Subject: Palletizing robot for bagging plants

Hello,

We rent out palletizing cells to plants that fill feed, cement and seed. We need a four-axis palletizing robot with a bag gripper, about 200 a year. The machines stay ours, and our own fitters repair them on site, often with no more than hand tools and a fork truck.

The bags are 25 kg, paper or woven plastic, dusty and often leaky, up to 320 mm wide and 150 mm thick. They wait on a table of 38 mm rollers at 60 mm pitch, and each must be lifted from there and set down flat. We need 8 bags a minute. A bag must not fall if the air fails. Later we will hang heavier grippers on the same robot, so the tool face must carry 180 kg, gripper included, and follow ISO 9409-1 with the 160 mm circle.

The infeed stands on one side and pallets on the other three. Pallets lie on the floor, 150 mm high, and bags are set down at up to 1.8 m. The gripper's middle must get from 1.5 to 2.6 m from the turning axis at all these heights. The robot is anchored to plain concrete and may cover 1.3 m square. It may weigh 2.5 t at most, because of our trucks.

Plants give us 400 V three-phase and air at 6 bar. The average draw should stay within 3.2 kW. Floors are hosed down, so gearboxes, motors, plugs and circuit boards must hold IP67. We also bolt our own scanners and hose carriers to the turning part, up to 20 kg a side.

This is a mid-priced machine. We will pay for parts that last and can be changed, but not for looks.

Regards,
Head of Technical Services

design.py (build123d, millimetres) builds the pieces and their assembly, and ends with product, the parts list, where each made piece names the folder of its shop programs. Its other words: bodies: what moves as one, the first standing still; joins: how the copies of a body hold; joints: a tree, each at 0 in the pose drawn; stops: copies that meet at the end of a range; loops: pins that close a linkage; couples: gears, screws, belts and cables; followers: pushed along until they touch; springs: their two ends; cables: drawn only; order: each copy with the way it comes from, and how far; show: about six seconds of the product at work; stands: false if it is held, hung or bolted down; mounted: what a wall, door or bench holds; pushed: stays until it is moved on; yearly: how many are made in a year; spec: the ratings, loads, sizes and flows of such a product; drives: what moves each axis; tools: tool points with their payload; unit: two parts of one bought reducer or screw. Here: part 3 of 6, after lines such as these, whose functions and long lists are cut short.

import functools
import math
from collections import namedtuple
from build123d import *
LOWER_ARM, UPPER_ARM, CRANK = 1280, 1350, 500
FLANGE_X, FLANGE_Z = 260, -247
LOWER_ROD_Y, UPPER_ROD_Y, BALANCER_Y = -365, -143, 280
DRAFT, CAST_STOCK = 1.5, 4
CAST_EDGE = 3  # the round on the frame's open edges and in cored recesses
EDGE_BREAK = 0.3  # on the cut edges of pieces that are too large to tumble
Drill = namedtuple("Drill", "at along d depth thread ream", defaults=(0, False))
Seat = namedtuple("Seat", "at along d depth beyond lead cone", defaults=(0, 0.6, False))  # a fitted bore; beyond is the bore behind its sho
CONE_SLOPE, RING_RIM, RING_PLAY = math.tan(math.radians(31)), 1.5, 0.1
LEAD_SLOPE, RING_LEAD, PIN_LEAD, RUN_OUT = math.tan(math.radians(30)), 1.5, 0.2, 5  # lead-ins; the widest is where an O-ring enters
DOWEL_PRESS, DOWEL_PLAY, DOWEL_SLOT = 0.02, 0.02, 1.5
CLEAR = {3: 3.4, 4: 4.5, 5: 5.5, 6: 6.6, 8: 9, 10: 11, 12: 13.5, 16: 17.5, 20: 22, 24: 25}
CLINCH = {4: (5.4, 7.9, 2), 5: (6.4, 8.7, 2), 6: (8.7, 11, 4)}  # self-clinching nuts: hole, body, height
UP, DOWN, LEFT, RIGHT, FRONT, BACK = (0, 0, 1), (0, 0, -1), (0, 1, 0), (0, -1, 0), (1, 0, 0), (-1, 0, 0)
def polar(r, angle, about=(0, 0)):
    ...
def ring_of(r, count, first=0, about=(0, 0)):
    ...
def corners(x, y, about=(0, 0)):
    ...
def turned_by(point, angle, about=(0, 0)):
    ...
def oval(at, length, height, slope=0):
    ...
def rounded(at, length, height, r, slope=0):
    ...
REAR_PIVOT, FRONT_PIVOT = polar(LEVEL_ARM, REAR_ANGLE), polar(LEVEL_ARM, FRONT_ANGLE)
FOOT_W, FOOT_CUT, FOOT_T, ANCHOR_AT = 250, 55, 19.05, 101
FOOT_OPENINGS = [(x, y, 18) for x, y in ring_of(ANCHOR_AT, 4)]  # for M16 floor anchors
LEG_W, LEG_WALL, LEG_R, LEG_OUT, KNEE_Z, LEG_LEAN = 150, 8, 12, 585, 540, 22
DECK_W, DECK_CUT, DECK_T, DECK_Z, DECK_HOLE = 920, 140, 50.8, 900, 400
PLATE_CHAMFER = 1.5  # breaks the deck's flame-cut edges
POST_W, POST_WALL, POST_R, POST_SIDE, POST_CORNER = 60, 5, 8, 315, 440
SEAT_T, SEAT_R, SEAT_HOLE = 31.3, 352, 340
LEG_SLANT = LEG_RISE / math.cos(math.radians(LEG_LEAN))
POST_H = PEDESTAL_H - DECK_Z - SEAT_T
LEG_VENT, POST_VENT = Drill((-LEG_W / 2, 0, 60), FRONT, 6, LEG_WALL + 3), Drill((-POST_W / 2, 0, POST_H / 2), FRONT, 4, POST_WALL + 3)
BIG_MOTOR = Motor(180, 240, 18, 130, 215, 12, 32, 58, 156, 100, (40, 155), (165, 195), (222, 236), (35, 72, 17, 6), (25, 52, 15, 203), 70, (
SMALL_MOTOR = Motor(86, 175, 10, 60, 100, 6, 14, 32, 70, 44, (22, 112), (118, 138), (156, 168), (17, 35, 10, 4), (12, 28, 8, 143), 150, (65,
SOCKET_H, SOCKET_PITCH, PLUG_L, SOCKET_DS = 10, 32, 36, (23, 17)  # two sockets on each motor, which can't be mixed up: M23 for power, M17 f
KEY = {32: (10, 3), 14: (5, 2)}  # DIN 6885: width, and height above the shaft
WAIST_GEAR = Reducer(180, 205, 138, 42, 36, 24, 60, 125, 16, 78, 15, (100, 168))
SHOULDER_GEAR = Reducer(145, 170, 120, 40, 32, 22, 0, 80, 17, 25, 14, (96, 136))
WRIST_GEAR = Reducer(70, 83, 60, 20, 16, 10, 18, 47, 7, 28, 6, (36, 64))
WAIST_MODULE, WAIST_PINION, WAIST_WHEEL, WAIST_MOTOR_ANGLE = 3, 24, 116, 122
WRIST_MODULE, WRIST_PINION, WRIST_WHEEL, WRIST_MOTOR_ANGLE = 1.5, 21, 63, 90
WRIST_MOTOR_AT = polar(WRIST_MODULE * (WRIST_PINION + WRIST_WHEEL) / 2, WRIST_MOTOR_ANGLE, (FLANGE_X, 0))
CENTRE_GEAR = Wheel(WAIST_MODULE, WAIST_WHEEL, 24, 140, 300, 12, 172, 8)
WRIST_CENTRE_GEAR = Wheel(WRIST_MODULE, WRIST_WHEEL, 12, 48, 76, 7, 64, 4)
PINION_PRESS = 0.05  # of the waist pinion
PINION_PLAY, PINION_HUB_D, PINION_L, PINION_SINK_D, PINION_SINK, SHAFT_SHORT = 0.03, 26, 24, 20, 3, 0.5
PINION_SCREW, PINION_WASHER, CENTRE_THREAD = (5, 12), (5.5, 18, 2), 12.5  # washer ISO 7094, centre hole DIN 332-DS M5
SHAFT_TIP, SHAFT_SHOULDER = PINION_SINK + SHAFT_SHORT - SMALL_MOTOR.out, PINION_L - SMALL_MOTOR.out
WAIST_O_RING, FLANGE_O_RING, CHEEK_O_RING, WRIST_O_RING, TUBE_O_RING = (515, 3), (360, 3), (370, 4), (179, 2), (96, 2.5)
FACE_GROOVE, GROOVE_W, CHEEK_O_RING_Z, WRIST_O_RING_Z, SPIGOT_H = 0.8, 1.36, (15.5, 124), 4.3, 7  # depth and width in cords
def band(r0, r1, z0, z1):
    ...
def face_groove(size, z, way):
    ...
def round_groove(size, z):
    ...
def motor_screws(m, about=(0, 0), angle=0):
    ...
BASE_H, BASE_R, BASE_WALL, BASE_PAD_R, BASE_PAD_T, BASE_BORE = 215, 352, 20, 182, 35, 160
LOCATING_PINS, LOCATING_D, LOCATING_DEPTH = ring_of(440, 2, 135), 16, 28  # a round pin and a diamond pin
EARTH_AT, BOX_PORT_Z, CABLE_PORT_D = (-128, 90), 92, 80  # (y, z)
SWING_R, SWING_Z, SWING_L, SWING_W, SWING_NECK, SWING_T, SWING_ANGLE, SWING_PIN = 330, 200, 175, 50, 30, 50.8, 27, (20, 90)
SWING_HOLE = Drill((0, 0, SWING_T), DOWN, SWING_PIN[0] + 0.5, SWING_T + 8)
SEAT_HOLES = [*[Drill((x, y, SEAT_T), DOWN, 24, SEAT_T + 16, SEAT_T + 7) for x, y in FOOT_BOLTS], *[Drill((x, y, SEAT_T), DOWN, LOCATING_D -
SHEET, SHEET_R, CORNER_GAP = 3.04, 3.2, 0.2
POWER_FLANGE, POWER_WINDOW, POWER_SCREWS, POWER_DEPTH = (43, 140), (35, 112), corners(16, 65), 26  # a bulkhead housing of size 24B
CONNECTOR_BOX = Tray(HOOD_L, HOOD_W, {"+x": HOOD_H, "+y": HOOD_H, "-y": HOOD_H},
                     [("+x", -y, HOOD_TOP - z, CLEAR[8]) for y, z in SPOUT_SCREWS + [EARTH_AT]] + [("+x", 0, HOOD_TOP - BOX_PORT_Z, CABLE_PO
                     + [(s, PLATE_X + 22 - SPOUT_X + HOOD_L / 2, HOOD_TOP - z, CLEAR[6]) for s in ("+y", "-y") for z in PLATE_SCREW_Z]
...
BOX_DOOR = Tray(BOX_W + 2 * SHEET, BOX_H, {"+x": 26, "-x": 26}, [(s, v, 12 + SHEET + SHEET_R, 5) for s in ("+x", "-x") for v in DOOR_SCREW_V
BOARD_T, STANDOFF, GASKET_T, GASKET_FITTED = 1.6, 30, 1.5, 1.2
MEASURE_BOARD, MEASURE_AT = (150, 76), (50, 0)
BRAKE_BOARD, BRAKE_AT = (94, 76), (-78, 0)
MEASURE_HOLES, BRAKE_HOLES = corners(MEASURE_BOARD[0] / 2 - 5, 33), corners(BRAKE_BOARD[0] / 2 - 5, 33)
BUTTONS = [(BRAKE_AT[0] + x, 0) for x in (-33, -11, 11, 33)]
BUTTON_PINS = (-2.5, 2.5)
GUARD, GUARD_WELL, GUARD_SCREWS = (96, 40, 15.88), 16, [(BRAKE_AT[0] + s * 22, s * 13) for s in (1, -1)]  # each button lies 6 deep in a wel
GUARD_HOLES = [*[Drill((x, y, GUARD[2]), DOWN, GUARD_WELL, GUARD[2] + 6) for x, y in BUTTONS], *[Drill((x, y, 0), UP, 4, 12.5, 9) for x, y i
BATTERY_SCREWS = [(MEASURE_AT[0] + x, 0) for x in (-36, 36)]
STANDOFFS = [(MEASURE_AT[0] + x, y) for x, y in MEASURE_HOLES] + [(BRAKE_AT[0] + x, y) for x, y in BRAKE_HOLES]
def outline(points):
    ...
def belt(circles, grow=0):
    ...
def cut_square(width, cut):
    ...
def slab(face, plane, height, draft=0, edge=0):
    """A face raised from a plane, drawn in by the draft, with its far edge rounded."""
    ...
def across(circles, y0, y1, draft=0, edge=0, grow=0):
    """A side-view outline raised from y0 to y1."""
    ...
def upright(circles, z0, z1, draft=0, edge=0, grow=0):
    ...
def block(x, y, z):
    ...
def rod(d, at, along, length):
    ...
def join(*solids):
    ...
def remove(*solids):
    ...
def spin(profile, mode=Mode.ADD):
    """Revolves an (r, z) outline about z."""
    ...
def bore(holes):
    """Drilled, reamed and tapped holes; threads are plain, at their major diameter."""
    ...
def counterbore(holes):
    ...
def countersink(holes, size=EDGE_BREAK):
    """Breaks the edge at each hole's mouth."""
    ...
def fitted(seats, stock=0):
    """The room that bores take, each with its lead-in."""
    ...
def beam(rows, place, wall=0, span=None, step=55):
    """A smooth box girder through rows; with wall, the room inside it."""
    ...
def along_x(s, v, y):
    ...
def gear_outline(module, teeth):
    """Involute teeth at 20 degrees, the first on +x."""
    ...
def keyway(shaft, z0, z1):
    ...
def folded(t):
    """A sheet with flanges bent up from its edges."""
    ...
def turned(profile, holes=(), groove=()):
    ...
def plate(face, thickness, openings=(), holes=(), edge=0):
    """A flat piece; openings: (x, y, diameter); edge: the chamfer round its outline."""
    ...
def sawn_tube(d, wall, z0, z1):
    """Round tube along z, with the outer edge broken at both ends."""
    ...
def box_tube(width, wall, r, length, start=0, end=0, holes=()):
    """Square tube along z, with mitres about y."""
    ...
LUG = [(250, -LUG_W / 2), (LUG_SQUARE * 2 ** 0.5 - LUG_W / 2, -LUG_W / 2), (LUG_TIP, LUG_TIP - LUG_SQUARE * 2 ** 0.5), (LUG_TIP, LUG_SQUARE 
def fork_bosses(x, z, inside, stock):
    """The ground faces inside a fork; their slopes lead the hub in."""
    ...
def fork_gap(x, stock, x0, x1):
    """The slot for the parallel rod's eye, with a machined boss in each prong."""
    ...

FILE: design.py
def make_parallel_rod(stock=0):
    with BuildPart() as bar:
        for s in (1, -1):
            join(across(oval((0, LOWER_ARM / 2), LOWER_ARM + 40, ROD_DEPTH, 90), 0, s * (ROD_W / 2 - 1), 2, 4))
            join(*(across([(0, z, ROD_EYE_R)], 0, s * ROD_W / 2, 2, 3) for z in (0, LOWER_ARM)))
            remove(across(oval((0, LOWER_ARM / 2), LOWER_ARM - 170, ROD_DEPTH - 26, 90), s * ROD_W / 2, s * ROD_WEB / 2, 5, 5))
        for seats in ROD_SEATS:
            remove(*fitted(seats, stock))
        if not stock:
            bore(ROD_HOLES)
    return bar.part


@functools.cache
def upper_arm_skin(stock=0):
    with BuildPart() as arm:
        join(beam(UPPER_ROWS, along_x))
        bosses = [([(-CRANK, 0, FORK_R)], FORK_OUT + stock), ([(0, 0, ELBOW_HUB_R), (100, 80, 20), (-90, 50, 20)], ELBOW_HUB_Y), ([(UPPER_ARM, 0, WRIST_BOSS_R)], WRIST_BOSS_Y)]
        join(*(across(shape, 0, y, DRAFT) + across(shape, 0, -y, DRAFT) for shape, y in bosses))
        join(block((-9, 9), (-21, 21), (-ELBOW_HUB_R, 4 - ELBOW_HUB_R)))  # pad for the foundry's gate
        join(*(across(rounded(PLAQUE[0], *PLAQUE[1:3], 6, PLAQUE[3]), s * 62, s * PLAQUE_Y, 8) for s in (1, -1)))
    return arm.part


@functools.cache
def upper_arm_room(stock=0):
    with BuildPart() as room:
        join(beam(UPPER_ROWS, along_x, UPPER_WALL, (-400, 1250)))
        remove(across([(0, 0, ELBOW_HUB_R - 10)], -120, 120))
        join(*(across(rounded(PLAQUE[0], *PLAQUE[1:3], 16, PLAQUE[3]), s * 46, s * (PLAQUE_Y - UPPER_WALL), 20, CAST_EDGE, -4) for s in (1, -1)))  # the wall stays even behind each plaque
        join(*(across(oval(at, length, height, slope), -140, 140) for at, length, height, slope in UPPER_WINDOWS))
        join(fork_gap(-CRANK, stock, -620, TAIL_SLOT_X), upright(rounded((TAIL_SLOT_X, 0), 2 * ROD_RELIEF, 2 * (FORK_IN + 3), ROD_RELIEF_R), -40, 40))
        join(slab(belt(rounded((1340, 0), 220, 2 * WRIST_PRONG_IN + 6, 30)), Plane.XY.offset(-120), 270) - fork_bosses(UPPER_ARM, 0, WRIST_PRONG_IN, stock))
        x, z = UPPER_CLAMP_AT  # a sunk boss for the harness
        remove(rod(CLAMP_D + 32, (x, 0, z + 20), DOWN, 50))
        join(rod(CLAMP_D, (x, 0, z), UP, 40), rod(CLAMP_D + 14, (x, 0, z), DOWN, 50))
    return [room.part, across([(0, 0, HUB_CORE / 2)], -ELBOW_HUB_Y, ELBOW_HUB_Y) + fitted(bearing_seats(ELBOW_HUB_Y), stock), *fitted(CAP_SEATS, stock)]


def make_upper_arm(stock=0):
    with BuildPart() as arm:
        join(upper_arm_skin(stock))
        remove(*upper_arm_room(stock))
        if not stock:
            remove(*fitted(ROD_FORK + WRIST_FORK))
            bore(UPPER_ARM_HOLES)
    return arm.part


def link_plan(inset):
    rear, front = LINK_CREASES
    return slab(outline([(-520, -100), (-520, -326 + inset), (rear, LINK_OUT + inset), (front, LINK_OUT + inset), (400, LINK_FRONT_OUT + inset + 8), (400, -100)]), Plane.XY.offset(-100), 500)


def make_triangular_link(stock=0):
    with BuildPart() as link:
        join(across(LINK, LINK_IN - 2, -330, DRAFT, grow=2) & link_plan(0))
        fillet([e for e in link.edges() if e.center().Y < -205 and abs(e.tangent_at(0.5).Y) < 0.9 and e.bounding_box().size.Z < 200 and not (e.geom_type == GeomType.LINE and abs(e.tangent_at(0.5).Z) > 0.999)
                or e.center().Y < -205 and abs(e.tangent_at(0.5).Y) < 0.9 and 0.1 < abs(e.tangent_at(0.5).X)], 7)
        backing = [across(panel, LINK_IN - 40, -330, grow=7) - link_plan(LINK_WALL + PANEL) for panel in LINK_PANELS]
        remove((across(LINK, LINK_IN, -330, 3, grow=-LINK_WALL) & link_plan(LINK_WALL)) - backing)
        remove(*(across(panel, -320, -230, 3, grow=2) - link_plan(PANEL) for panel in LINK_PANELS))
        join(across([(0, 0, LINK_HUB_R)], LINK_IN, LINK_HUB_OUT, DRAFT))
        join(across([(*FRONT_PIVOT, 50)], LINK_IN + stock, LINK_FRONT_OUT - 12, DRAFT, 5, stock * math.tan(math.radians(DRAFT))), across([(*REAR_PIVOT, 48)], -284, LOWER_ROD_Y + EYE_CENTRE - stock, DRAFT))
        remove(*fitted(LINK_SEATS, stock), across([(0, 0, HUB_CORE / 2)], -150, -330))
        if not stock:
            remove(*fitted(LINK_BORES))
            bore(LINK_HOLES)
    return link.part


WRIST_MOTOR_PAD = [(*turned_by(p, WRIST_MOTOR_ANGLE, WRIST_MOTOR_AT), 9) for p in corners(36, 36)]
DRUM_BOSSES = [(FLANGE_X, 0, 26), *((*at, 14) for at in WRIST_PLUGS)]  # round the wrist tube and the oil plugs


def make_wrist_housing(stock=0):
    with BuildPart() as wrist:
        for s in (1, -1):
            join(across([(0, 0, WRIST_HUB_R)], 0, s * WRIST_HUB_Y, DRAFT), across(WRIST_NECK, 0, s * (WRIST_HUB_Y - 6), DRAFT, 8))
        remove(across([(92, -38, 16), (138, -88, 16), (116, -32, 14)], -20, 80))
        join(across(HORN, HORN_Y + HORN_T, HORN_Y + 2, DRAFT, 7), across([(*FRONT_PIVOT, HORN_EAR_R)], HORN_Y + 10, HORN_Y - stock))
        join(across([(96, -24, 18), (96, -70, 18), (165, -135, 18), (172, -100, 12)], -50, HORN_Y + HORN_T - 4))
        remove(across(HORN_POCKET, HORN_Y + HORN_T + 1, HORN_Y + 18, 5, 5), across(HORN_POCKET, HORN_Y + 1, HORN_Y + 2 + PANEL, 30))
        join(across(TAB_PAD, HORN_Y + TAB_PAD_H, HORN_Y - stock, TAB_PAD_DRAFT))
        join(upright([(FLANGE_X, 0, DRUM_R)], DRUM_Z - stock, DRUM_TOP - 4, 0, 10))
        join(upright(WRIST_MOTOR_PAD, DRUM_ROOF - 8, DRUM_TOP + stock))
        join(*(upright([circle], DRUM_ROOF, DRUM_TOP + stock) for circle in DRUM_BOSSES), rod(22, (DRUM_BOSS_X, 0, DRUM_BOSS_Z), BACK, 12))
        remove(upright([(FLANGE_X, 0, DRUM_BORE / 2 + 1)], DRUM_Z + 8, DRUM_ROOF), upright([(*WRIST_MOTOR_AT, WRIST_MOTOR_SEAT.beyond / 2)], DRUM_ROOF - 2, DRUM_TOP + stock))
        remove(*fitted([*bearing_seats(WRIST_HUB_Y), DRUM_PILOT, WRIST_MOTOR_SEAT, WRIST_TUBE_SEAT], stock), across([(0, 0, HUB_CORE / 2)], -WRIST_HUB_Y, WRIST_HUB_Y))
        if not stock:
            pads = [face for face in wrist.faces().filter_by(Plane.XY) if min(abs(face.center().Z - z) for z in (DRUM_TOP, DRUM_Z)) < 0.01]
            pads += [face for face in wrist.faces().filter_by(Plane.XZ) if abs(face.center().Y - HORN_Y) < 0.01]
            chamfer([edge for face in pads for edge in face.outer_wire().edges()], EDGE_BREAK)
            remove(*fitted([WRIST_BORE]))
            bore(WRIST_HOLES)
            countersink([far_mouth(WRIST_BORE)])
    return wrist.part


def make_rod_eye(stock=0):
    """The bore runs along z from the shoulder side; the neck points along +x."""
    with BuildPart() as eye:
        for s in (1, -1):
            join(slab(belt([(0, 0, EYE_R)]), Plane.XY, s * (EYE_W / 2 + stock * (s > 0)), 2, 2 * (s < 0)))
        shoulder, end = EYE_END + stock, EYE_END + EYE_SPIGOT + stock
        if stock:
            spigot = [(shoulder, EYE_NECK / 2), (shoulder + 0.5, EYE_SPIGOT_R + stock), (end, EYE_SPIGOT_R + stock), (end + 1, 0)]
        else:  # the shoulder is bevelled for the weld
            spigot = [(shoulder - WELD_BEVEL, EYE_NECK / 2), (shoulder, EYE_NECK / 2 - WELD_BEVEL), (shoulder, EYE_SPIGOT_R), (end - 1, EYE_SPIGOT_R), (end, EYE_SPIGOT_R - 1), (end, 0)]
        revolve(outline([(36, 0), (36, EYE_NECK / 2), *spigot]), Axis.X)
        remove(rod(EYE_SEAT - 2 * stock, (0, 0, EYE_SHOULDER - EYE_W / 2 + stock), UP, EYE_W), rod(68, (0, 0, -EYE_W), UP, EYE_W))
    return eye.part


def motor_outline(m):
    """A square with a channel at each corner, where the key reaches the screws."""
    half, channel = m.side / 2, m.circle / 8 ** 0.5 - m.screw - 1
    r = m.side / 30
    return [(*turned_by((x, y), a), k) for a in (0, 90, 180, 270) for x, y, k in ((half - r, channel - 2.5 * r, r), (channel + 1.6 * r, channel + 1.6 * r, -1.8 * r), (channel - 2.5 * r, half - r, r))]


HOOD_OUTLINE = [(*turned_by(p, a), 12) for a in (0, 90, 180, 270) for p in ((78, 40), (40, 78))]
HOOD_ROOM = [(*turned_by(p, a), 12) for a in (0, 90, 180, 270) for p in ((65, 35), (35, 65))]


def make_motor_hood(stock=0):
    with BuildPart() as hood:
        join(upright(HOOD_OUTLINE, -stock, HOOD_DEPTH, DRAFT, grow=1 + stock / 38))
        remove(upright(HOOD_ROOM, -stock, HOOD_DEPTH - 10, 3, 5, stock / 20), slab(belt([(0, 0, 36)]), Plane.XY.offset(HOOD_DEPTH), -1.5, 30))
        if not stock:
            bore(MOTOR_HOOD_HOLES)
    return hood.part


# ================================================================ pedestal
def make_pedestal_foot():
    return plate(outline(cut_square(FOOT_W, FOOT_CUT)), FOOT_T, FOOT_OPENINGS)


def make_lower_leg():
    return box_tube(LEG_W, LEG_WALL, LEG_R, KNEE_Z - FOOT_T, 0, LEG_LEAN / 2, [LEG_VENT])


def make_upper_leg():
    return box_tube(LEG_W, LEG_WALL, LEG_R, LEG_SLANT, -LEG_LEAN / 2, -LEG_LEAN)


def make_pedestal_deck():
    with BuildPart() as deck:
        add(plate(outline(cut_square(DECK_W, DECK_CUT)), DECK_T, [(0, 0, DECK_HOLE)], edge=PLATE_CHAMFER))
        chamfer(deck.edges().filter_by(GeomType.CIRCLE), EDGE_BREAK)
    return deck.part


def make_pedestal_post():
    return box_tube(POST_W, POST_WALL, POST_R, POST_H, holes=[POST_VENT])


def seat_outline():
    with BuildSketch() as seat:
        Circle(SEAT_R)
        for a in (45, 135, 225, 315):
            add(outline([turned_by(p, a) for p in LUG]))
        Circle(SEAT_HOLE / 2, mode=Mode.SUBTRACT)
    return seat.face()


def make_pedestal_seat():
    return plate(seat_outline(), SEAT_T, holes=SEAT_HOLES, edge=EDGE_BREAK)

# ================================================================ sheet, turned and milled pieces of the arm
def make_connector_box():
    return folded(CONNECTOR_BOX)


def make_box_lid():
    return folded(BOX_LID)


def make_connector_plate():
    return folded(CONNECTOR_PLATE)


BOARD_COVER_OPENINGS = [*[(x, y, CLEAR[5]) for x, y in COVER_SCREWS], *[(x, y, CLEAR[3]) for x, y in STANDOFFS + BATTERY_SCREWS], *[(x, y, 7.2) for x, y in BUTTONS],
                        *[(x, y, CLEAR[4]) for x, y in GUARD_SCREWS]]
OVAL_OPENINGS = [(-OVAL_SCREW, 0, CLEAR[5]), (OVAL_SCREW, 0, CLEAR[5]), (0, 0, GROMMET_D)]
LID_OPENINGS = [(x, y, CLEAR[5]) for x, y in HOOD_SCREWS]


def make_board_cover():
    return plate(belt(rounded((0, 0), *BOARD_COVER, 12)), SHEET, BOARD_COVER_OPENINGS)


def make_button_guard():
    return plate(belt(rounded(BRAKE_AT, *GUARD[:2], 8)), GUARD[2], holes=GUARD_HOLES)


def make_cover_gasket():
    with BuildPart() as gasket:
        extrude(belt(rounded((0, 0), *BOARD_COVER, 12)), GASKET_T, UP)
        remove(upright(rounded((0, 0), *BOARD_WINDOW, 4), 0, GASKET_T), *(rod(CLEAR[5], (x, y, 0), UP, GASKET_T) for x, y in COVER_SCREWS))
    return gasket.part


def make_oval_cover():
    return plate(belt(oval((0, 0), *OVAL_COVER)), SHEET, OVAL_OPENINGS)


def make_motor_lid():
    return plate(belt(HOOD_OUTLINE, 1), SHEET, LID_OPENINGS)


def make_lower_bracket():
    with BuildPart() as bracket:
        extrude(outline(LOWER_BRACKET_PLAN), LOWER_BRACKET[2], UP)
        chamfer(bracket.edges(), EDGE_BREAK)
        bore(LOWER_BRACKET_HOLES + BRACKET_TOP_HOLES)
        counterbore(BRACKET_SEATS)
        countersink([*BRACKET_SEATS, LOWER_BRACKET_HOLES[2], *BRACKET_TOP_HOLES])
    return bracket.part


def make_upper_bracket():
    with BuildPart() as bracket:
        across_bar, (length, depth) = (-SPACER_BAR_W / 2, SPACER_BAR_W / 2), SPACER_LAND
        join(block(SPACER_BAR_X, across_bar, (0, SPACER_BAR_T)))
        remove(*(block((x - length / 2, x + length / 2), across_bar, (SPACER_BAR_T - depth, SPACER_BAR_T)) for x in SPACER_LANDS))
        bore(UPPER_BRACKET_HOLES)
        counterbore([UPPER_BRACKET_SEAT])
    return bracket.part


def make_motor_flange():
    return turned(MOTOR_FLANGE, MOTOR_FLANGE_HOLES)


def make_cable_tube():
    return turned(CABLE_TUBE, CABLE_TUBE_HOLES, TUBE_GROOVE)


def make_wrist_tube():
    return turned(WRIST_TUBE)


def make_stop_pin():
    return turned(STOP_PIN)


def make_waist_stop_pin():
    return turned(WAIST_STOP_PIN)


SWING_OUTLINE = [(0, 0, SWING_W / 2), (SWING_NECK / 2 + 12, 29, -12), (SWING_NECK / 2 - 6, SWING_L - 6, 6), (6 - SWING_NECK / 2, SWING_L - 6, 6), (-SWING_NECK / 2 - 12, 29, -12)]


def make_swinging_stop():
    return plate(belt(SWING_OUTLINE), SWING_T, holes=[SWING_HOLE])


def wheel_blank(w, stock):
    tip, seat = w.module * (w.teeth / 2 + 1), w.bore / 2 - stock
    return [(w.bore / 2 + 0.5, 0), (tip, 0), (tip, w.width), (w.recess / 2, w.width), (w.recess / 2, w.web), (seat, w.web), (seat, 0.5 + stock)]


def wheel_holes(w):
    return [Drill((x, y, w.web), DOWN, CLEAR[w.screw], w.web + 4) for x, y in ring_of(w.circle / 2, 6)]


def gear_wheel(w):
    with BuildPart() as wheel:
        extrude(gear_outline(w.module, w.teeth), w.width, UP)
        remove(rod(w.recess, (0, 0, w.web), UP, w.width), rod(w.bore, (0, 0, 0), UP, w.web), Solid.make_cone(w.bore / 2 + 0.5, w.bore / 2, 0.5))
        bore(wheel_holes(w))
    return wheel.part


def pinion_bore(length, d):
    return Seat((0, 0, length), DOWN, d, length + 1, 0, PIN_LEAD)


WAIST_PINION_W, WRIST_PINION_W = CENTRE_GEAR.width + 2, WRIST_CENTRE_GEAR.width + 2
WAIST_PINION_BORE, WRIST_PINION_BORE = pinion_bore(WAIST_PINION_W, BIG_MOTOR.shaft - PINION_PRESS), pinion_bore(PINION_L, SMALL_MOTOR.shaft)


def make_centre_gear():
    return gear_wheel(CENTRE_GEAR)


def make_waist_pinion():
    with BuildPart() as pinion:
        extrude(gear_outline(WAIST_MODULE, WAIST_PINION), WAIST_PINION_W, UP)
        remove(*fitted([WAIST_PINION_BORE]), keyway(BIG_MOTOR.shaft, 0, WAIST_PINION_W))
    return pinion.part


def make_wrist_gear():
    return gear_wheel(WRIST_CENTRE_GEAR)


def make_wrist_pinion():
    with BuildPart() as pinion:
        extrude(gear_outline(WRIST_MODULE, WRIST_PINION), WRIST_PINION_W, UP)
        join(rod(PINION_HUB_D, (0, 0, WRIST_PINION_W), UP, PINION_L - WRIST_PINION_W))
        remove(*fitted([WRIST_PINION_BORE]), keyway(SMALL_MOTOR.shaft, 0, PINION_L), rod(PINION_SINK_D, (0, 0, 0), UP, PINION_SINK))
    return pinion.part


def make_eye_pin():
    return turned(EYE_PIN)


def make_balancer_pin():
    return turned(BALANCER_PIN)


def make_rod_pin():
    return turned(ROD_PIN, SPANNER_HOLES)


def make_elbow_shaft():
    with BuildPart() as shaft:
        spin(ELBOW_SHAFT)
        fillet(shaft.edges().filter_by(GeomType.CIRCLE).sort_by_distance((0, 0, 0))[0], ELBOW_FILLET)
        bore([TOMMY_HOLE])
    return shaft.part


def make_wrist_shaft():
    return turned(WRIST_SHAFT, SPANNER_HOLES)


def spacer_outline(stock=0):
    return stepped((62, -stock, SPACER_L + stock), bore=50.1, lead=0.5 + stock, sink=0.5 + stock)


def make_pivot_spacer():
    return turned(spacer_outline())


def ring_outline(size):
    """Flat toward the bearing or nut, and a cone behind."""
    (inside, outside), land = size, 1
    top = cone_depth(size, inside + land)
    return [(inside / 2, 0), (outside / 2, 0), (outside / 2, RING_RIM), ((inside + land) / 2, top), (inside / 2, top)]


def make_shoulder_ring():
    return turned(ring_outline(PIVOT_RING))


def make_hub_shoulder_ring():
    return turned(ring_outline(HUB_RING))


def make_cone_washer():
    return turned(ring_outline(CONE_WASHER))


def sleeve_outline(pivot, stock=0):
    (d, end), length = SLEEVE_END, SLEEVE_L[pivot]
    return stepped((d, -stock, end), (SLEEVE_D, end, length - end), (d, length - end, length + stock), bore=50.2, lead=0.3 + stock, sink=SLEEVE_SINK + stock)


def make_elbow_sleeve():
    return turned(sleeve_outline("elbow"))


def make_link_sleeve():
    return turned(sleeve_outline("link"))


def make_wrist_sleeve():
    return turned(sleeve_outline("wrist"))


def make_eye_cap():
    return turned(EYE_CAP)


def make_pivot_cap():
    return turned(PIVOT_CAP)


def make_lower_levelling_rod():
    return sawn_tube(LEVEL_TUBE, LEVEL_WALL, EYE_END, LOWER_ARM - EYE_END)


def make_upper_levelling_rod():
    return sawn_tube(LEVEL_TUBE, LEVEL_WALL, EYE_END, UPPER_ARM - EYE_END)


def make_balancer_can():
    return sawn_tube(CAN_D, CAN_WALL, 0, CAN_L)


def make_balancer_lid():
    return turned(CAN_LID, LID_HOLES)


def make_balancer_gland():
    return turned(CAN_GLAND)


def make_balancer_piston():
    return turned(PISTON, PISTON_VENTS)


def make_piston_guide_band():
    return turned(GUIDE_BAND)


def make_piston_rod():
    return turned(PISTON_ROD)


def coil(name):
    (outer, wire, _, _), (top, foot) = SPRINGS[name], SPRING_ENDS[name]
    return turned(band(outer / 2 - wire, outer / 2, 0, foot - top))


def make_outer_spring():
    return coil("Outer spring")


def make_middle_spring():
    return coil("Middle spring")


def make_inner_spring():
    return coil("Inner spring")


def make_turning_disk():
    return turned(TURNING_DISK, DISK_HOLES + DISK_JIG_HOLES)


def make_calibration_tab():
    return plate(belt(TAB), TAB_T, holes=TAB_HOLES)


def make_measurement_board():
    return plate(belt(rounded((0, 0), *MEASURE_BOARD, 2)), BOARD_T, [(x, y, 3.2) for x, y in MEASURE_HOLES])


def make_brake_release_board():
    return plate(belt(rounded((0, 0), *BRAKE_BOARD, 2)), BOARD_T, [(x, y, 3.2) for x, y in BRAKE_HOLES] + [(x - BRAKE_AT[0], y, 1.4) for x, _ in BUTTONS for y in BUTTON_PINS])


# ================================================================ gripper
def make_adapter_flange():
    return turned(ADAPTER, ADAPTER_HOLES)


def make_adapter_column():
    with BuildPart() as column:
        add(box_tube(COLUMN_W, COLUMN_WALL, COLUMN_R, COLUMN_L))
        chamfer([edge for end in column.faces().filter_by(Plane.XY) for edge in end.outer_wire().edges()], COLUMN_BEVEL)
        bore(COLUMN_HOLES)
    return column.part


MOUNT_OUTLINE = [c for s in (1, -1) for c in ((s * (FRAME_W / 2 - 6), s * 174, 6), (s * (FRAME_W / 2 - 36), s * 174, 6), *((s * x, s * (MOUNT_EDGE_Y + MOUNT_HOLLOW_R), -MOUNT_HOLLOW_R) for x in (105, -105)), (s * (36 - FRAME_W / 2), s * 174, 6), (s * (6 - FRAME_W / 2), s * 174, 6))]
MOUNT_HOLES = [Drill((x, y, MOUNT_T), DOWN, d, MOUNT_T + 8) for d, places in ((CLEAR[8], BLOCK_SCREWS + BEAM_SCREWS + PRESS_SCREWS), (22, ADAPTER_SCREWS), (18.5, [SENSOR_AT])) for x, y in places]


def make_mount_plate():
    return plate(belt(MOUNT_OUTLINE), MOUNT_T, holes=MOUNT_HOLES, edge=EDGE_BREAK)


def beam_profile():
    """The outline of a 40 x 40 extrusion with four 8 mm T-slots."""
    h = BEAM / 2
    face = [(h, -h + 2), (h, -4), (h - 4, -4), (h - 4, -10), (h - 7, -10), (h - 12, -5), (h - 12, 5), (h - 7, 10), (h - 4, 10), (h - 4, 4), (h, 4), (h, h - 2)]
    return [turned_by(p, a) for a in (0, 90, 180, 270) for p in face]


def make_gripper_beam():
    with BuildPart() as profile:
        extrude(Plane.XY.offset(-BEAM_L / 2) * outline(beam_profile()), BEAM_L, UP)
        bore(BEAM_HOLES)
    return profile.part


END_PLATE_OPENINGS = [(s * BEAM_X, 0, CLEAR[8] + 1) for s in (1, -1)]
SHELF_OPENINGS = [(x, y, CLEAR[8]) for x, y in SHELF_SCREWS + SHELF_HANGER]
SHELF_HOLES = [Drill((x, y, SHELF_T), DOWN, CLINCH[6][0], SHELF_T + 4) for x, y in VALVE_SCREWS]


def make_end_plate():
    return plate(belt(rounded((0, 0), FRAME_W, BEAM, 3)), END_PLATE_T, END_PLATE_OPENINGS, edge=EDGE_BREAK)


def make_gripper_shelf():
    return plate(belt(rounded((0, 0), FRAME_W, DECK_L, 3)), SHELF_T, SHELF_OPENINGS, SHELF_HOLES, edge=EDGE_BREAK)


BLOCK_OUTLINE = [(0, 0, BLOCK[0] / 2), (BLOCK[0] / 2 - 1, BLOCK_TOP - 1, 1), (1 - BLOCK[0] / 2, BLOCK_TOP - 1, 1)]


def make_bearing_block():
    with BuildPart() as housing:
        extrude(belt(BLOCK_OUTLINE), BLOCK[2], UP)
        remove(rod(JAW_SEAT, (0, 0, BLOCK[2] - JAW_BEARING[2]), UP, JAW_BEARING[2]), rod(BLOCK_BORE, (0, 0, 0), UP, BLOCK[2]))
        bore(BLOCK_HOLES)
    return housing.part


def make_jaw_shaft():
    return turned(JAW_SHAFT, JAW_SHAFT_HOLES)


def make_jaw_collar():
    return turned(JAW_COLLAR)


def make_jaw_swing_arm():
    return plate(belt(SWING_ARM), JAW_PLATE_T, holes=JAW_PLATE_HOLES, edge=EDGE_BREAK)


def make_jaw_strut():
    return plate(belt(JAW_STRUT), JAW_PLATE_T, holes=JAW_PLATE_HOLES, edge=EDGE_BREAK)


def make_jaw_lever():
    return plate(belt(JAW_LEVER), JAW_PLATE_T, holes=JAW_PLATE_HOLES + [LEVER_HOLE], edge=EDGE_BREAK)


def make_cylinder_hanger():
    return plate(belt(HANGER), JAW_PLATE_T, holes=HANGER_HOLES)


def make_tine_bar():
    with BuildPart() as bar:
        Box(BAR_L, BAR, BAR)
        chamfer(bar.edges(), EDGE_BREAK)
        bore(TINE_SEATS)
        bore(TINE_BAR_HOLES)
    return bar.part


def make_tine():
    with BuildPart() as tine:
        with BuildLine(Plane.YZ):
            FilletPolyline((0, BAR / 2), (0, -TINE_DROP), (-TINE_REACH, -TINE_DROP), radius=TINE_BEND)
        with BuildSketch(Plane.XY.offset(BAR / 2)):
            Circle(TINE_D / 2)
        sweep()
        chamfer(tine.faces().sort_by(Axis.Y)[0].edges(), 0.5)
        bore([TINE_HOLE])
    return tine.part


def make_side_plate():
    return folded(SIDE_PLATE)


def make_hold_down_plate():
    return folded(HOLD_DOWN)


def make_control_box():
    return folded(CONTROL_BOX)


def make_box_door():
    return folded(BOX_DOOR)


def door_gasket_outline():
    outer, inner = (belt(rounded((0, 0), DOOR_GASKET[0] - 2 * w, DOOR_GASKET[1] - 2 * w, 3)).outer_wire() for w in (0, DOOR_GASKET_W))
    return Face(outer, [inner])


def make_door_gasket():
    return plate(door_gasket_outline(), DOOR_GASKET[2])


# ================================================================ bought parts
CAP_HEAD = {3: (5.5, 2.5), 4: (7, 3), 5: (8.5, 4), 6: (10, 5), 8: (13, 6), 10: (16, 8), 12: (18, 10), 16: (24, 14)}  # ISO 4762: head, key
BUTTON_HEAD = {3: (5.7, 1.65, 2), 4: (7.6, 2.2, 2.5), 5: (9.5, 2.75, 3), 6: (10.5, 3.3, 4), 8: (14, 4.4, 5)}  # ISO 7380: head, height, key


def hexagon(across_flats, z0, z1):
    return slab(outline(ring_of(across_flats / 3 ** 0.5, 6)), Plane.XY.offset(z0), z1 - z0)


def shank(d, length):
    lead = min(0.6, 0.12 * d)
    return [(0, -length), (d / 2 - lead, -length), (d / 2, lead - length), (d / 2, 0)]


@functools.cache
def cap_screw(d, length):
    head, key = CAP_HEAD[d]
    with BuildPart() as screw:
        spin([*shank(d, length), (head / 2, 0), (head / 2, 0.9 * d), (0.44 * head, d), (0, d)])
        remove(hexagon(key, 0.45 * d, d))
    return screw.part


@functools.cache
def button_screw(d, length):
    head, height, key = BUTTON_HEAD[d]
    with BuildPart() as screw:
        spin([*shank(d, length), (head / 2, 0), (head / 2, 0.15 * height), (0.45 * head, 0.4 * height), (0.2 * head, height), (0, height)])
        remove(hexagon(key, 0.4 * height, height))
    return screw.part


def hexagon_head(across_flats, z0, z1, lead):
    r = across_flats / 2
    return hexagon(across_flats, z0, z1) & Solid.revolve(Plane.XZ * outline([(0, z0), (r, z0), (1.16 * r, z0 + lead), (1.16 * r, z1 - lead), (r, z1), (0, z1)]), 360, Axis.Z)


def make_base_bolt():
    with BuildPart() as bolt:
        spin([*shank(24, 70), (0, 0)])
        join(hexagon_head(36, 0, 15, 2.2))
    return bolt.part


def make_jack_screw():
    d, length = JACK_SCREW
    with BuildPart() as screw:
        spin([*shank(d, length), (0, 0)])
        remove(hexagon(6, -15.6, 0))
    return screw.part


def make_jack_nut():
    with BuildPart() as nut:
        join(hexagon_head(18, 0, 10.8, 1.1))
        remove(rod(JACK_SCREW[0], (0, 0, 0), UP, 10.8))
    return nut.part


def make_locking_bolt():
    with BuildPart() as bolt:
        spin([*shank(*LOCK_BOLT), (0, 0)])
        join(hexagon_head(30, 0, 12.5, 1.8))
    return bolt.part


def nylon_nut(d, across_flats, body, height):
    with BuildPart() as nut:
        join(hexagon_head(across_flats, 0, body, d / 10))
        spin([(0, body), (0.47 * across_flats, body), (0.4 * across_flats, height), (0, height)])
        remove(rod(d, (0, 0, 0), UP, height))
    return nut.part


def clinch_nut(d):
    hole, body, height = CLINCH[d]
    return turned([(d / 2, -0.9), (hole / 2, -0.9), (hole / 2, 0), (body / 2, 0), (body / 2, height), (d / 2, height)])


def make_clevis_screw():
    with BuildPart() as screw:
        spin([*shank(10, CLEVIS_W + 16)[:3], (5, -CLEVIS_W), (5.98, -CLEVIS_W), (5.98, 0), (9, 0), (9, 8), (8, 9), (0, 9)])
        remove(hexagon(6, 4, 9))
    return screw.part


def spring_pin(d, length):
    return turned(stepped((d, 0, length), bore=0.6 * d, lead=d / 10))


def o_ring(size):
    with BuildPart() as seal:
        Torus(sum(size) / 2, size[1] / 2)
    return seal.part


def make_earth_terminal():
    with BuildPart() as lug:
        join(upright([(0, 0, 8), (12, 0, 3.5)], 0, 1.5), rod(7, (10, 0, 3.6), FRONT, 14))
        remove(rod(8.4, (0, 0, 0), UP, 2))
    return lug.part


def dowel(d, length):
    return turned(stepped((d, 0, length), lead=d / 10))


def make_diamond_pin():
    with BuildPart() as pin:
        join(dowel(LOCATING_D, 50))
        remove(*(slab(outline([(s * x, y) for x, y in ((9, 9), (2.5, 9), (2.5, 7.6), (5.5, 0), (2.5, -7.6), (2.5, -9), (9, -9))]), Plane.XY.offset(LOCATING_DEPTH), 22) for s in (1, -1)))
    return pin.part


def make_grease_nipple():
    with BuildPart() as nipple:
        spin([*shank(6, 5.5), (2.4, 0), (2.4, 6), (3.2, 7.5), (3.2, 8.5), (2, 10), (0, 10)])
        join(hexagon(7, 0, 3))
    return nipple.part


def ring(bore_d, outside, width):
    return turned(band(bore_d / 2, outside / 2, 0, width))

def race(size, gap=0):
    """Where the rolling elements meet the outer ring: a cone in a tapered roller bearing, a crown in the others."""
    bore_r, depth, width = size[0] / 2, (size[1] - size[0]) / 2, size[2]
    steps = [(0.3, 0), (0.3, 0.05), (0.72, 0.8), (0.3, 0.8), (0.3, 1)] if size is PIVOT_BEARING else [(0.3, 0), (0.3, 0.2), (0.65, 0.35), (0.65, 0.65), (0.3, 0.8), (0.3, 1)]
    return [(bore_r + depth * r + gap, width * z) for r, z in steps]


def inner_ring(size):
    return turned([(size[0] / 2, size[2]), (size[0] / 2, 0), *race(size)])


def outer_ring(size):
    return turned([(size[1] / 2, size[2]), (size[1] / 2, 0), *race(size, 0.02)])


def locknut(d, outside, width):
    with BuildPart() as nut:
        spin([(d / 2, 0), (outside / 2 - 4, 0), (outside / 2, 2.5), (outside / 2, width), (d / 2, width)])
        remove(*(block((outside / 2 - 2.5, outside), (-3, 3), (0, width)).rotate(Axis.Z, a) for a in (0, 90, 180, 270)))
    return nut.part


def make_buffer():
    return turned([*shank(10, 14), (BUFFER_D / 2, 0), (BUFFER_D / 2, BUFFER_H - 5), (BUFFER_D / 2 - 5, BUFFER_H), (0, BUFFER_H)])


def make_oil_plug():
    with BuildPart() as plug:
        spin([*shank(16, 12), (11, 0), (11, 5), (0, 5)])
        remove(hexagon(8, -3, 5))
    return plug.part


def make_drain_plug():
    with BuildPart() as plug:
        spin([*shank(8, 7), (6, 0), (6, 3), (0, 3)])
        remove(hexagon(4, -2, 3))
    return plug.part


def cable_seal(d, length, rib, cables):
    """A split rubber plug with a hole for each cable; its rib is squeezed in the hole that it is pressed into."""
    r = d / 2
    with BuildPart() as plug:
        spin([(0, -length), (r - 1, -length), (r + rib, 3 - length), (r + rib, -4), (r, -3.2), (r, 0), (r + 4, 0), (r + 4, 2), (r + 3, 3), (0, 3)])
        remove(*(rod(size, (x, y, 3), DOWN, length + 3) for x, y, size in cables))
    return plug.part


def make_cable_clip():
    with BuildPart() as clip:
        join(block((-6, 6), (-6, 6), (0, 1.5)), rod(6.6, (0, -4, SWITCH_LEAD), LEFT, 8))
        remove(rod(4, (0, -6, SWITCH_LEAD), LEFT, 12))
    return clip.part


def make_port_grommet():
    r = CABLE_PORT_D / 2
    return turned([(r - 2, -CHEEK_WALL), (r, -CHEEK_WALL), (r, 0), (r + 5, 0), (r + 5, 2), (r - 2, 2)])


def make_guide_bush():
    return turned([(PISTON_ROD_D / 2, BUSH_TOP - 3), (43, BUSH_TOP - 3), (43, BUSH_TOP), (BUSH_D / 2, BUSH_TOP), (BUSH_D / 2, -2), (PISTON_ROD_D / 2, -2)])


def motor_sockets(m):
    return [(m.side / 2 + SOCKET_H, s * SOCKET_PITCH / 2, m.socket) for s in (1, -1)]


def motor_plug(thread):
    r = thread / 2
    return turned([(r, 0), (r + 2.5, 0), (r + 2.5, 16), (r + 1, 17), (r + 1, 28), (r - 1.5, PLUG_L), (0, PLUG_L), (0, 11), (r, 11)])


def motor_housing(m):
    """z = 0 is the flange's face, and the shaft points to -z; the socket stands on +x."""
    front, rear = m.bearing, m.rear_bearing
    with BuildPart() as housing:
        join(upright(rounded((0, 0), m.side, m.side, m.side / 12), 0, m.flange), upright(motor_outline(m), m.flange, m.length), rod(m.pilot, (0, 0, 0), DOWN, 4))
        join(slab(belt(oval((0, m.socket), SOCKET_PITCH + 30, 30)), Plane.YZ.offset(m.side / 2 - 4), SOCKET_H + 4), *(rod(d, at, FRONT, 10) for d, at in zip(SOCKET_DS, motor_sockets(m))))
        spin([(0, -4), (m.shaft / 2 + 2.5, -4), (m.shaft / 2 + 2.5, front[3]), (front[1] / 2, front[3]), (front[1] / 2, front[3] + front[2]), (m.stator / 2, front[3] + front[2]), (m.stator / 2, rear[3] - 2), (rear[1] / 2, rear[3] - 2),
              (rear[1] / 2, m.resolver[1]), (rear[1] / 2 - 3, m.resolver[1]), (rear[1] / 2 - 3, m.resolver[1] + 4), (0, m.resolver[1] + 4)], Mode.SUBTRACT)
        spin(face_groove(m.seal, 0, 1), Mode.SUBTRACT)
        remove(*(rod(CLEAR[m.screw], (x, y, 0), UP, m.flange) for x, y in motor_screws(m)))
        if m is BIG_MOTOR:
            remove(*(rod(5, (x, y, m.length), DOWN, 14) for x, y in HOOD_SCREWS))
            join(slab(belt(oval((0, m.length - 40), 60, 46)), Plane.YZ.offset(-m.side / 2), -2.5, 20))  # the blank cover of its second cable entry
            join(*(rod(7, (-m.side / 2, y, m.length - 40), BACK, 4.5) for y in (-21, 21)))
    return housing.part


def motor_stator(m):
    """The slotted core with its end windings."""
    z0, z1 = m.core
    heads = (z1 - z0) / 20
    with BuildPart() as stator:
        spin([(m.bore / 2, z0), (m.bore / 2 + 3, z0), (m.bore / 2 + 3, z0 - heads), (m.stator / 2 - 4, z0 - heads), (m.stator / 2 - 4, z0), (m.stator / 2, z0),
              (m.stator / 2, z1), (m.stator / 2 - 4, z1), (m.stator / 2 - 4, z1 + heads), (m.bore / 2 + 3, z1 + heads), (m.bore / 2 + 3, z1), (m.bore / 2, z1)])
    return stator.part


def motor_rotor(m):
    width, height = KEY[m.shaft]
    d, tip, shoulder = (m.shaft - PINION_PLAY, SHAFT_TIP, SHAFT_SHOULDER) if m is SMALL_MOTOR else (m.shaft, -m.out, 0)
    with BuildPart() as rotor:
        spin(stepped((d, tip, shoulder), (m.bearing[0] - 0.04, shoulder, m.core[0]), (m.bore - 1.6, *m.core), (m.rear_bearing[0] - 0.04, m.core[1], m.resolver[1]), lead=0.5))
        join(block((0, m.shaft / 2 + height), (-width / 2, width / 2), (tip + 2, -m.out / 3)))
        if m is SMALL_MOTOR:
            remove(rod(PINION_SCREW[0], (0, 0, tip), UP, CENTRE_THREAD))
    return rotor.part


def motor_brake(m):
    return turned(band(m.rear_bearing[0] / 2 + 0.5, m.stator / 2, *m.brake))


def motor_resolver(m):
    return turned(band(m.rear_bearing[0] / 2 + 0.3, m.rear_bearing[1] / 2, *m.resolver))


def motor_bearing(size):
    return turned(band(size[0] / 2, size[1] / 2, size[3], size[3] + size[2]))


def crank_places(g):
    return ring_of(g.orbit, 3, 60)


def post_outline(g, grow=0):
    r0, r1 = g.posts
    spread = 26 if not g.hollow else 22
    return belt([(*polar(r1 - 4, -spread), 4), (*polar(r1 - 4, -spread / 2), 4), (*polar(r1 - 4, 0), 4), (*polar(r1 - 4, spread / 2), 4), (*polar(r1 - 4, spread), 4), (*polar(r0 + 4, spread), 4), (*polar(r0 + 4, -spread), 4)], grow)


def centre_hole(g):
    return g.hollow or g.sun + 2


def input_journal(g, gap=0):
    """The skirt by which a hollow reducer's input runs in the carrier."""
    k = g.back / 12
    r, top = g.hollow, g.length + 0.5
    return [(r, top), (r, top - 6 * k - gap), (r + 3 * k + gap, top - 6 * k - gap), (r + 3 * k + gap, top - 3 * k + gap), (r + 1.5 * k + gap, top - 3 * k + gap), (r + 1.5 * k + gap, top)]


def reducer_carrier(g, pilot, pin, blind=(), through=(), seal=None, o_rings=()):
    """z = 0 is the output face: two flanges on three posts. The pilot centres the load, and the dowel only clocks it, in a radial slot"""
    pin_x, pin_y, pin_d, pin_depth = pin
    with BuildPart() as carrier:
        spin(band(g.hollow, g.carrier, 0, g.flange))
        spin(band(centre_hole(g), g.carrier, g.length - g.back, g.length))
        for z0, z1 in ((0, g.flange - g.bearing - 0.02), (g.length - g.back + g.bearing + 0.02, g.length)):  # shoulders for the main bearings
            spin(band(g.carrier, g.carrier + g.bearing / 6, z0, z1))
        join(*(slab(post_outline(g), Plane.XY.offset(g.flange), g.length - g.back - g.flange).rotate(Axis.Z, a) for a in (0, 120, 240)))
        spin(band(g.hollow, (pilot - PILOT_PLAY) / 2, -5, 0))
        if g.hollow:
            spin(input_journal(g, 0.04), Mode.SUBTRACT)
        if seal:
            remove(rod(seal[1], (0, 0, -5), UP, seal[2] + 2))
        for size in o_rings:
            spin(face_groove(size, 0, 1), Mode.SUBTRACT)
        remove(*(rod(2 * g.journal, (x, y, 0.6 * g.flange), UP, g.length) for x, y in crank_places(g)))
        remove(*(rod(CLEAR[16], (x, y, 0), UP, g.length) for x, y in through), *(rod(d, (x, y, 0), UP, depth) for x, y, d, depth in blind))
        remove(upright(oval((pin_x, pin_y), pin_d + DOWEL_SLOT, pin_d + DOWEL_PLAY, math.degrees(math.atan2(pin_y, pin_x))), 0, pin_depth))
    return carrier.part


def disc_thickness(g):
    return (g.length - g.flange - g.back) / 2 - 0.5


def cycloid_disc(g):
    with BuildPart() as disc:
        spin(band(centre_hole(g) + 1, g.bore - 2.5, 0, disc_thickness(g)))
        remove(*(slab(post_outline(g, 1.5), Plane.XY, g.length).rotate(Axis.Z, a) for a in (0, 120, 240)), *(rod(3 * g.journal, (x, y, 0), UP, g.length) for x, y in crank_places(g)))
    return disc.part


def crankshaft(g):
    """Journals, the eccentrics with their needle cages, and the spur gear."""
    d = 2 * g.journal
    return turned(stepped((d, 0.6 * g.flange, g.flange + 0.25), (1.5 * d, g.flange + 0.25, g.length - g.back - 0.25), (d, g.length - g.back - 0.25, g.length + 1), (2 * (g.orbit - g.sun) - 1, g.length + 1, g.length + 1 + g.spur), lead=0.3))


def main_bearing(g):
    return turned(band(g.carrier + 0.03, g.bore, 0, g.bearing))


def output_seal(g):
    return turned(band(g.carrier + g.bearing / 6 + 0.03, g.bore, 0, (g.flange - g.bearing) * 0.4))


def case_bore(g, z0, z1):
    return [(g.bore, z1), (g.bore, g.length - g.back), (g.bore - 2, g.length - g.back), (g.bore - 2, g.flange), (g.bore, g.flange), (g.bore, z0)]


def spigot(seat, z):
    """A pilot with its lead-in."""
    r = (seat - PILOT_PLAY) / 2
    return (r, z), (r, z + SPIGOT_H - 0.8), (r - 0.8, z + SPIGOT_H)


WAIST_CASE_TOP = FLOOR_Z - BASE_H
RING_SEAT = WAIST_CASE_TOP - 45


def make_waist_case():
    with BuildPart() as case:
        spin([(216, 10), (220, 14), (220, 65), (291, 65), (295, 69), (295, WAIST_CASE_TOP), *spigot(2 * RECESS_R, WAIST_CASE_TOP), *case_bore(WAIST_GEAR, 10, WAIST_CASE_TOP + SPIGOT_H)])
        spin(face_groove(WAIST_O_RING, WAIST_CASE_TOP, -1), Mode.SUBTRACT)
        pocket = upright(oval((292, 0), 72, 32), 60, RING_SEAT)
        remove(*(pocket.rotate(Axis.Z, math.degrees(math.atan2(y, x))) for x, y in RING_SCREWS), *(rod(CLEAR[16], (x, y, RING_SEAT), UP, 50) for x, y in RING_SCREWS))
    return case.part


def hollow_input(g, w, seat, flange):
    """The sun gear of a hollow reducer, with the flange that takes the centre gear."""
    with BuildPart() as sun:
        spin([*input_journal(g)[1:], (g.sun, g.length + 0.5), (g.sun, seat - flange), (w.circle / 2 + 1.3 * w.screw, seat - flange), (w.circle / 2 + 1.3 * w.screw, seat), (w.bore / 2, seat), (w.bore / 2, seat + w.web - 2), (g.hollow, seat + w.web - 2)])
        remove(*(rod(w.screw, (x, y, seat), DOWN, flange) for x, y in ring_of(w.circle / 2, 6)))
    return sun.part


SHOULDER_SEAT = CHEEK_OUT - OUTPUT_Y


def make_shoulder_case():
    with BuildPart() as case:
        spin([(CHEEK_BORE / 2 - 2, 6), ((CHEEK_BORE - PILOT_PLAY) / 2, 8), ((CHEEK_BORE - PILOT_PLAY) / 2, SHOULDER_SEAT), (FLANGE_R, SHOULDER_SEAT), (FLANGE_R, SHOULDER_SEAT + CASE_FLANGE_T), *case_bore(SHOULDER_GEAR, 6, SHOULDER_SEAT + CASE_FLANGE_T)])
        for groove in (face_groove(FLANGE_O_RING, SHOULDER_SEAT + CASE_FLANGE_T, -1), *(round_groove(CHEEK_O_RING, z) for z in CHEEK_O_RING_Z)):
            spin(groove, Mode.SUBTRACT)
        remove(*(rod(CLEAR[12], (x, y, SHOULDER_SEAT), UP, CASE_FLANGE_T) for x, y in CHEEK_SCREWS))
    return case.part


def make_shoulder_input():
    g, top = SHOULDER_GEAR, SHOULDER_SEAT + CASE_FLANGE_T + COVER_T
    with BuildPart() as sun:
        spin(band(BIG_MOTOR.shaft / 2, g.sun + 0.3, g.length + 0.5, top - 12))
        remove(keyway(BIG_MOTOR.shaft, g.length, top))
    return sun.part


WRIST_CASE_TOP, WRIST_DRAIN_Y = DRUM_Z - WRIST_OUTPUT_Z, DRUM_BORE / 2 - 0.5


def make_wrist_case():
    body = DRUM_BORE / 2
    with BuildPart() as case:
        spin([(body - 1, 3), (body, 4), (body, WRIST_CASE_TOP - 20), (DRUM_R - 1, WRIST_CASE_TOP - 20), (DRUM_R - 1, WRIST_CASE_TOP), *spigot(DRUM_BORE, WRIST_CASE_TOP), *case_bore(WRIST_GEAR, 3, WRIST_CASE_TOP + SPIGOT_H)])
        spin(round_groove(WRIST_O_RING, WRIST_CASE_TOP + WRIST_O_RING_Z), Mode.SUBTRACT)
        remove(*(rod(CLEAR[8], (x, y, WRIST_CASE_TOP - 20), UP, 20) for x, y in WRIST_CASE_SCREWS), rod(8, (0, body, WRIST_DRAIN_Z), RIGHT, 12), rod(13, (0, WRIST_DRAIN_Y, WRIST_DRAIN_Z), LEFT, 2))
    return case.part


def make_union_stator():
    """z = 0 is the tool flange; its neck stands in the wrist tube."""
    end = DRUM_TOP - WRIST_TUBE_L - FLANGE_Z
    return turned(stepped((20, UNION_END + 15, end - 2), (36, end - 2, end), (WRIST_TUBE_BORE - 0.06, end, end + UNION_NECK), lead=0.5))


def make_union_rotor():
    """It hangs on its stator's bearings, and a thin arm takes it round."""
    with BuildPart() as rotor:
        join(rod(UNION_D, (0, 0, UNION_END), UP, DRUM_TOP - WRIST_TUBE_L - FLANGE_Z - 2.5 - UNION_END), upright([(*polar(20, 60), 6), (*UNION_SCREW_AT, 6)], 16.5, 18))
        remove(rod(20.1, (0, 0, UNION_END + 14.9), UP, 80), rod(CLEAR[5], (*UNION_SCREW_AT, 16), UP, 3))
    return rotor.part


def make_power_socket():
    """One module for each motor and one for the brakes, in a sealed housing with a closed back."""
    with BuildPart() as socket:
        join(upright(rounded((0, 0), *POWER_FLANGE, 3), 0, 5), upright(rounded((0, 0), POWER_FLANGE[0], 120, 6), 5, 28), upright(rounded((0, 0), POWER_WINDOW[0] - 1, POWER_WINDOW[1] - 1, 3), -POWER_DEPTH, 0))
        remove(upright(rounded((0, 0), 36, 112, 4), 8, 28), *(rod(CLEAR[4], (x, y, 0), UP, 5) for x, y in POWER_SCREWS))
        join(*(block((-15, 15), (y - 6.5, y + 6.5), (8, 22)) for y in range(-30, 31, 15)))
    return socket.part


def inlet(hole):
    """A keyed round socket, put through the connector plate from outside."""
    with BuildPart() as socket:
        spin([(0, -22), (hole / 2, -22), (hole / 2, 0), (0, 0)])
        join(hexagon(hole + 8, 0, 7), rod(hole - 4, (0, 0, 7), UP, 24))
        remove(rod(hole - 10, (0, 0, 14), UP, 20), block((0, hole), (-1.5, 1.5), (20, 32)))
    return socket.part


def inlet_nut(thread):
    with BuildPart() as nut:
        join(hexagon(thread + 7, 0, 6))
        remove(rod(thread, (0, 0, 0), UP, 6))
    return nut.part


def make_button_nut():
    with BuildPart() as nut:
        join(hexagon(10, 0, 2.5))
        remove(rod(7, (0, 0, 0), UP, 3))
    return nut.part


def make_board_spacer():
    with BuildPart() as spacer:
        join(hexagon(5.5, 0, STANDOFF))
        remove(rod(3, (0, 0, 0), UP, 9), rod(3, (0, 0, STANDOFF), DOWN, 9))
    return spacer.part


def make_brake_button():
    with BuildPart() as button:
        spin([(0, -STANDOFF), (6, -STANDOFF), (6, 0), (3.5, 0), (3.5, 8), (2, 8), (2, 13), (0, 13)])
        join(*(rod(1.2, (0, y, -STANDOFF), DOWN, BOARD_T + 1.5) for y in BUTTON_PINS))
    return button.part


def make_battery():
    with BuildPart() as pack:
        join(upright(rounded((0, 0), 56, 34, 6), 0, 19), upright(oval((0, 0), 84, 12), 0, 6))
        remove(*(rod(3, (x - MEASURE_AT[0], y, 0), UP, 6) for x, y in BATTERY_SCREWS))
    return pack.part


CYLINDER_L = CYLINDER_REAR_Y + JAW_Y
BARREL, BARREL_W, JAW_BORE = (34, 205), 75, 63
SWITCH_X, SWITCH_Y, SWITCH_Z, SWITCH_LEAD = -6, BARREL_W / 2 - 2, 145, 3.5  # the reed switch on top of a jaw cylinder


def clevis(z, way):
    """A fork round a 12 mm pin along x."""
    fork = block((-CLEVIS_W / 2, CLEVIS_W / 2), (-13, 13), (z - 14 * way, z + 34 * way))
    return fork - block((-JAW_PLATE_T / 2 - 0.5, JAW_PLATE_T / 2 + 0.5), (-20, 20), (z - 20 * way, z + 27 * way)) - rod(12, (-20, 0, z), FRONT, 40)


def make_jaw_cylinder():  # profile of ISO 15552; under its front cap is the pin that locks the rod at the end of its stroke, with the jaw shut
    with BuildPart() as barrel:
        join(upright(rounded((0, 0), 2 * SWITCH_Y, 2 * SWITCH_Y, 12), *BARREL), *(upright(rounded((0, 0), BARREL_W, BARREL_W, 6), z, z + 28) for z in (BARREL[0], BARREL[1] - 28)), rod(45, (0, 0, BARREL[1]), UP, 22), clevis(0, 1))
        join(block((SWITCH_X - 3, SWITCH_X + 3), (SWITCH_Y, SWITCH_Y + 7), (SWITCH_Z, SWITCH_Z + 24)), rod(24, (0, -BARREL_W / 2, BARREL[1] - 14), RIGHT, 16))
        remove(rod(JAW_BORE, (0, 0, BARREL[1] - 28), DOWN, CYLINDER_STROKE + 20), rod(20.1, (0, 0, BARREL[1] - 28), UP, 60))
    return barrel.part


def make_jaw_ram():
    with BuildPart() as ram:
        join(rod(JAW_BORE - 0.1, (0, 0, BARREL[1] - 48), UP, 20), rod(20, (0, 0, BARREL[1] - 28), UP, CYLINDER_L - 34 - BARREL[1] + 28), clevis(CYLINDER_L, -1))
    return ram.part
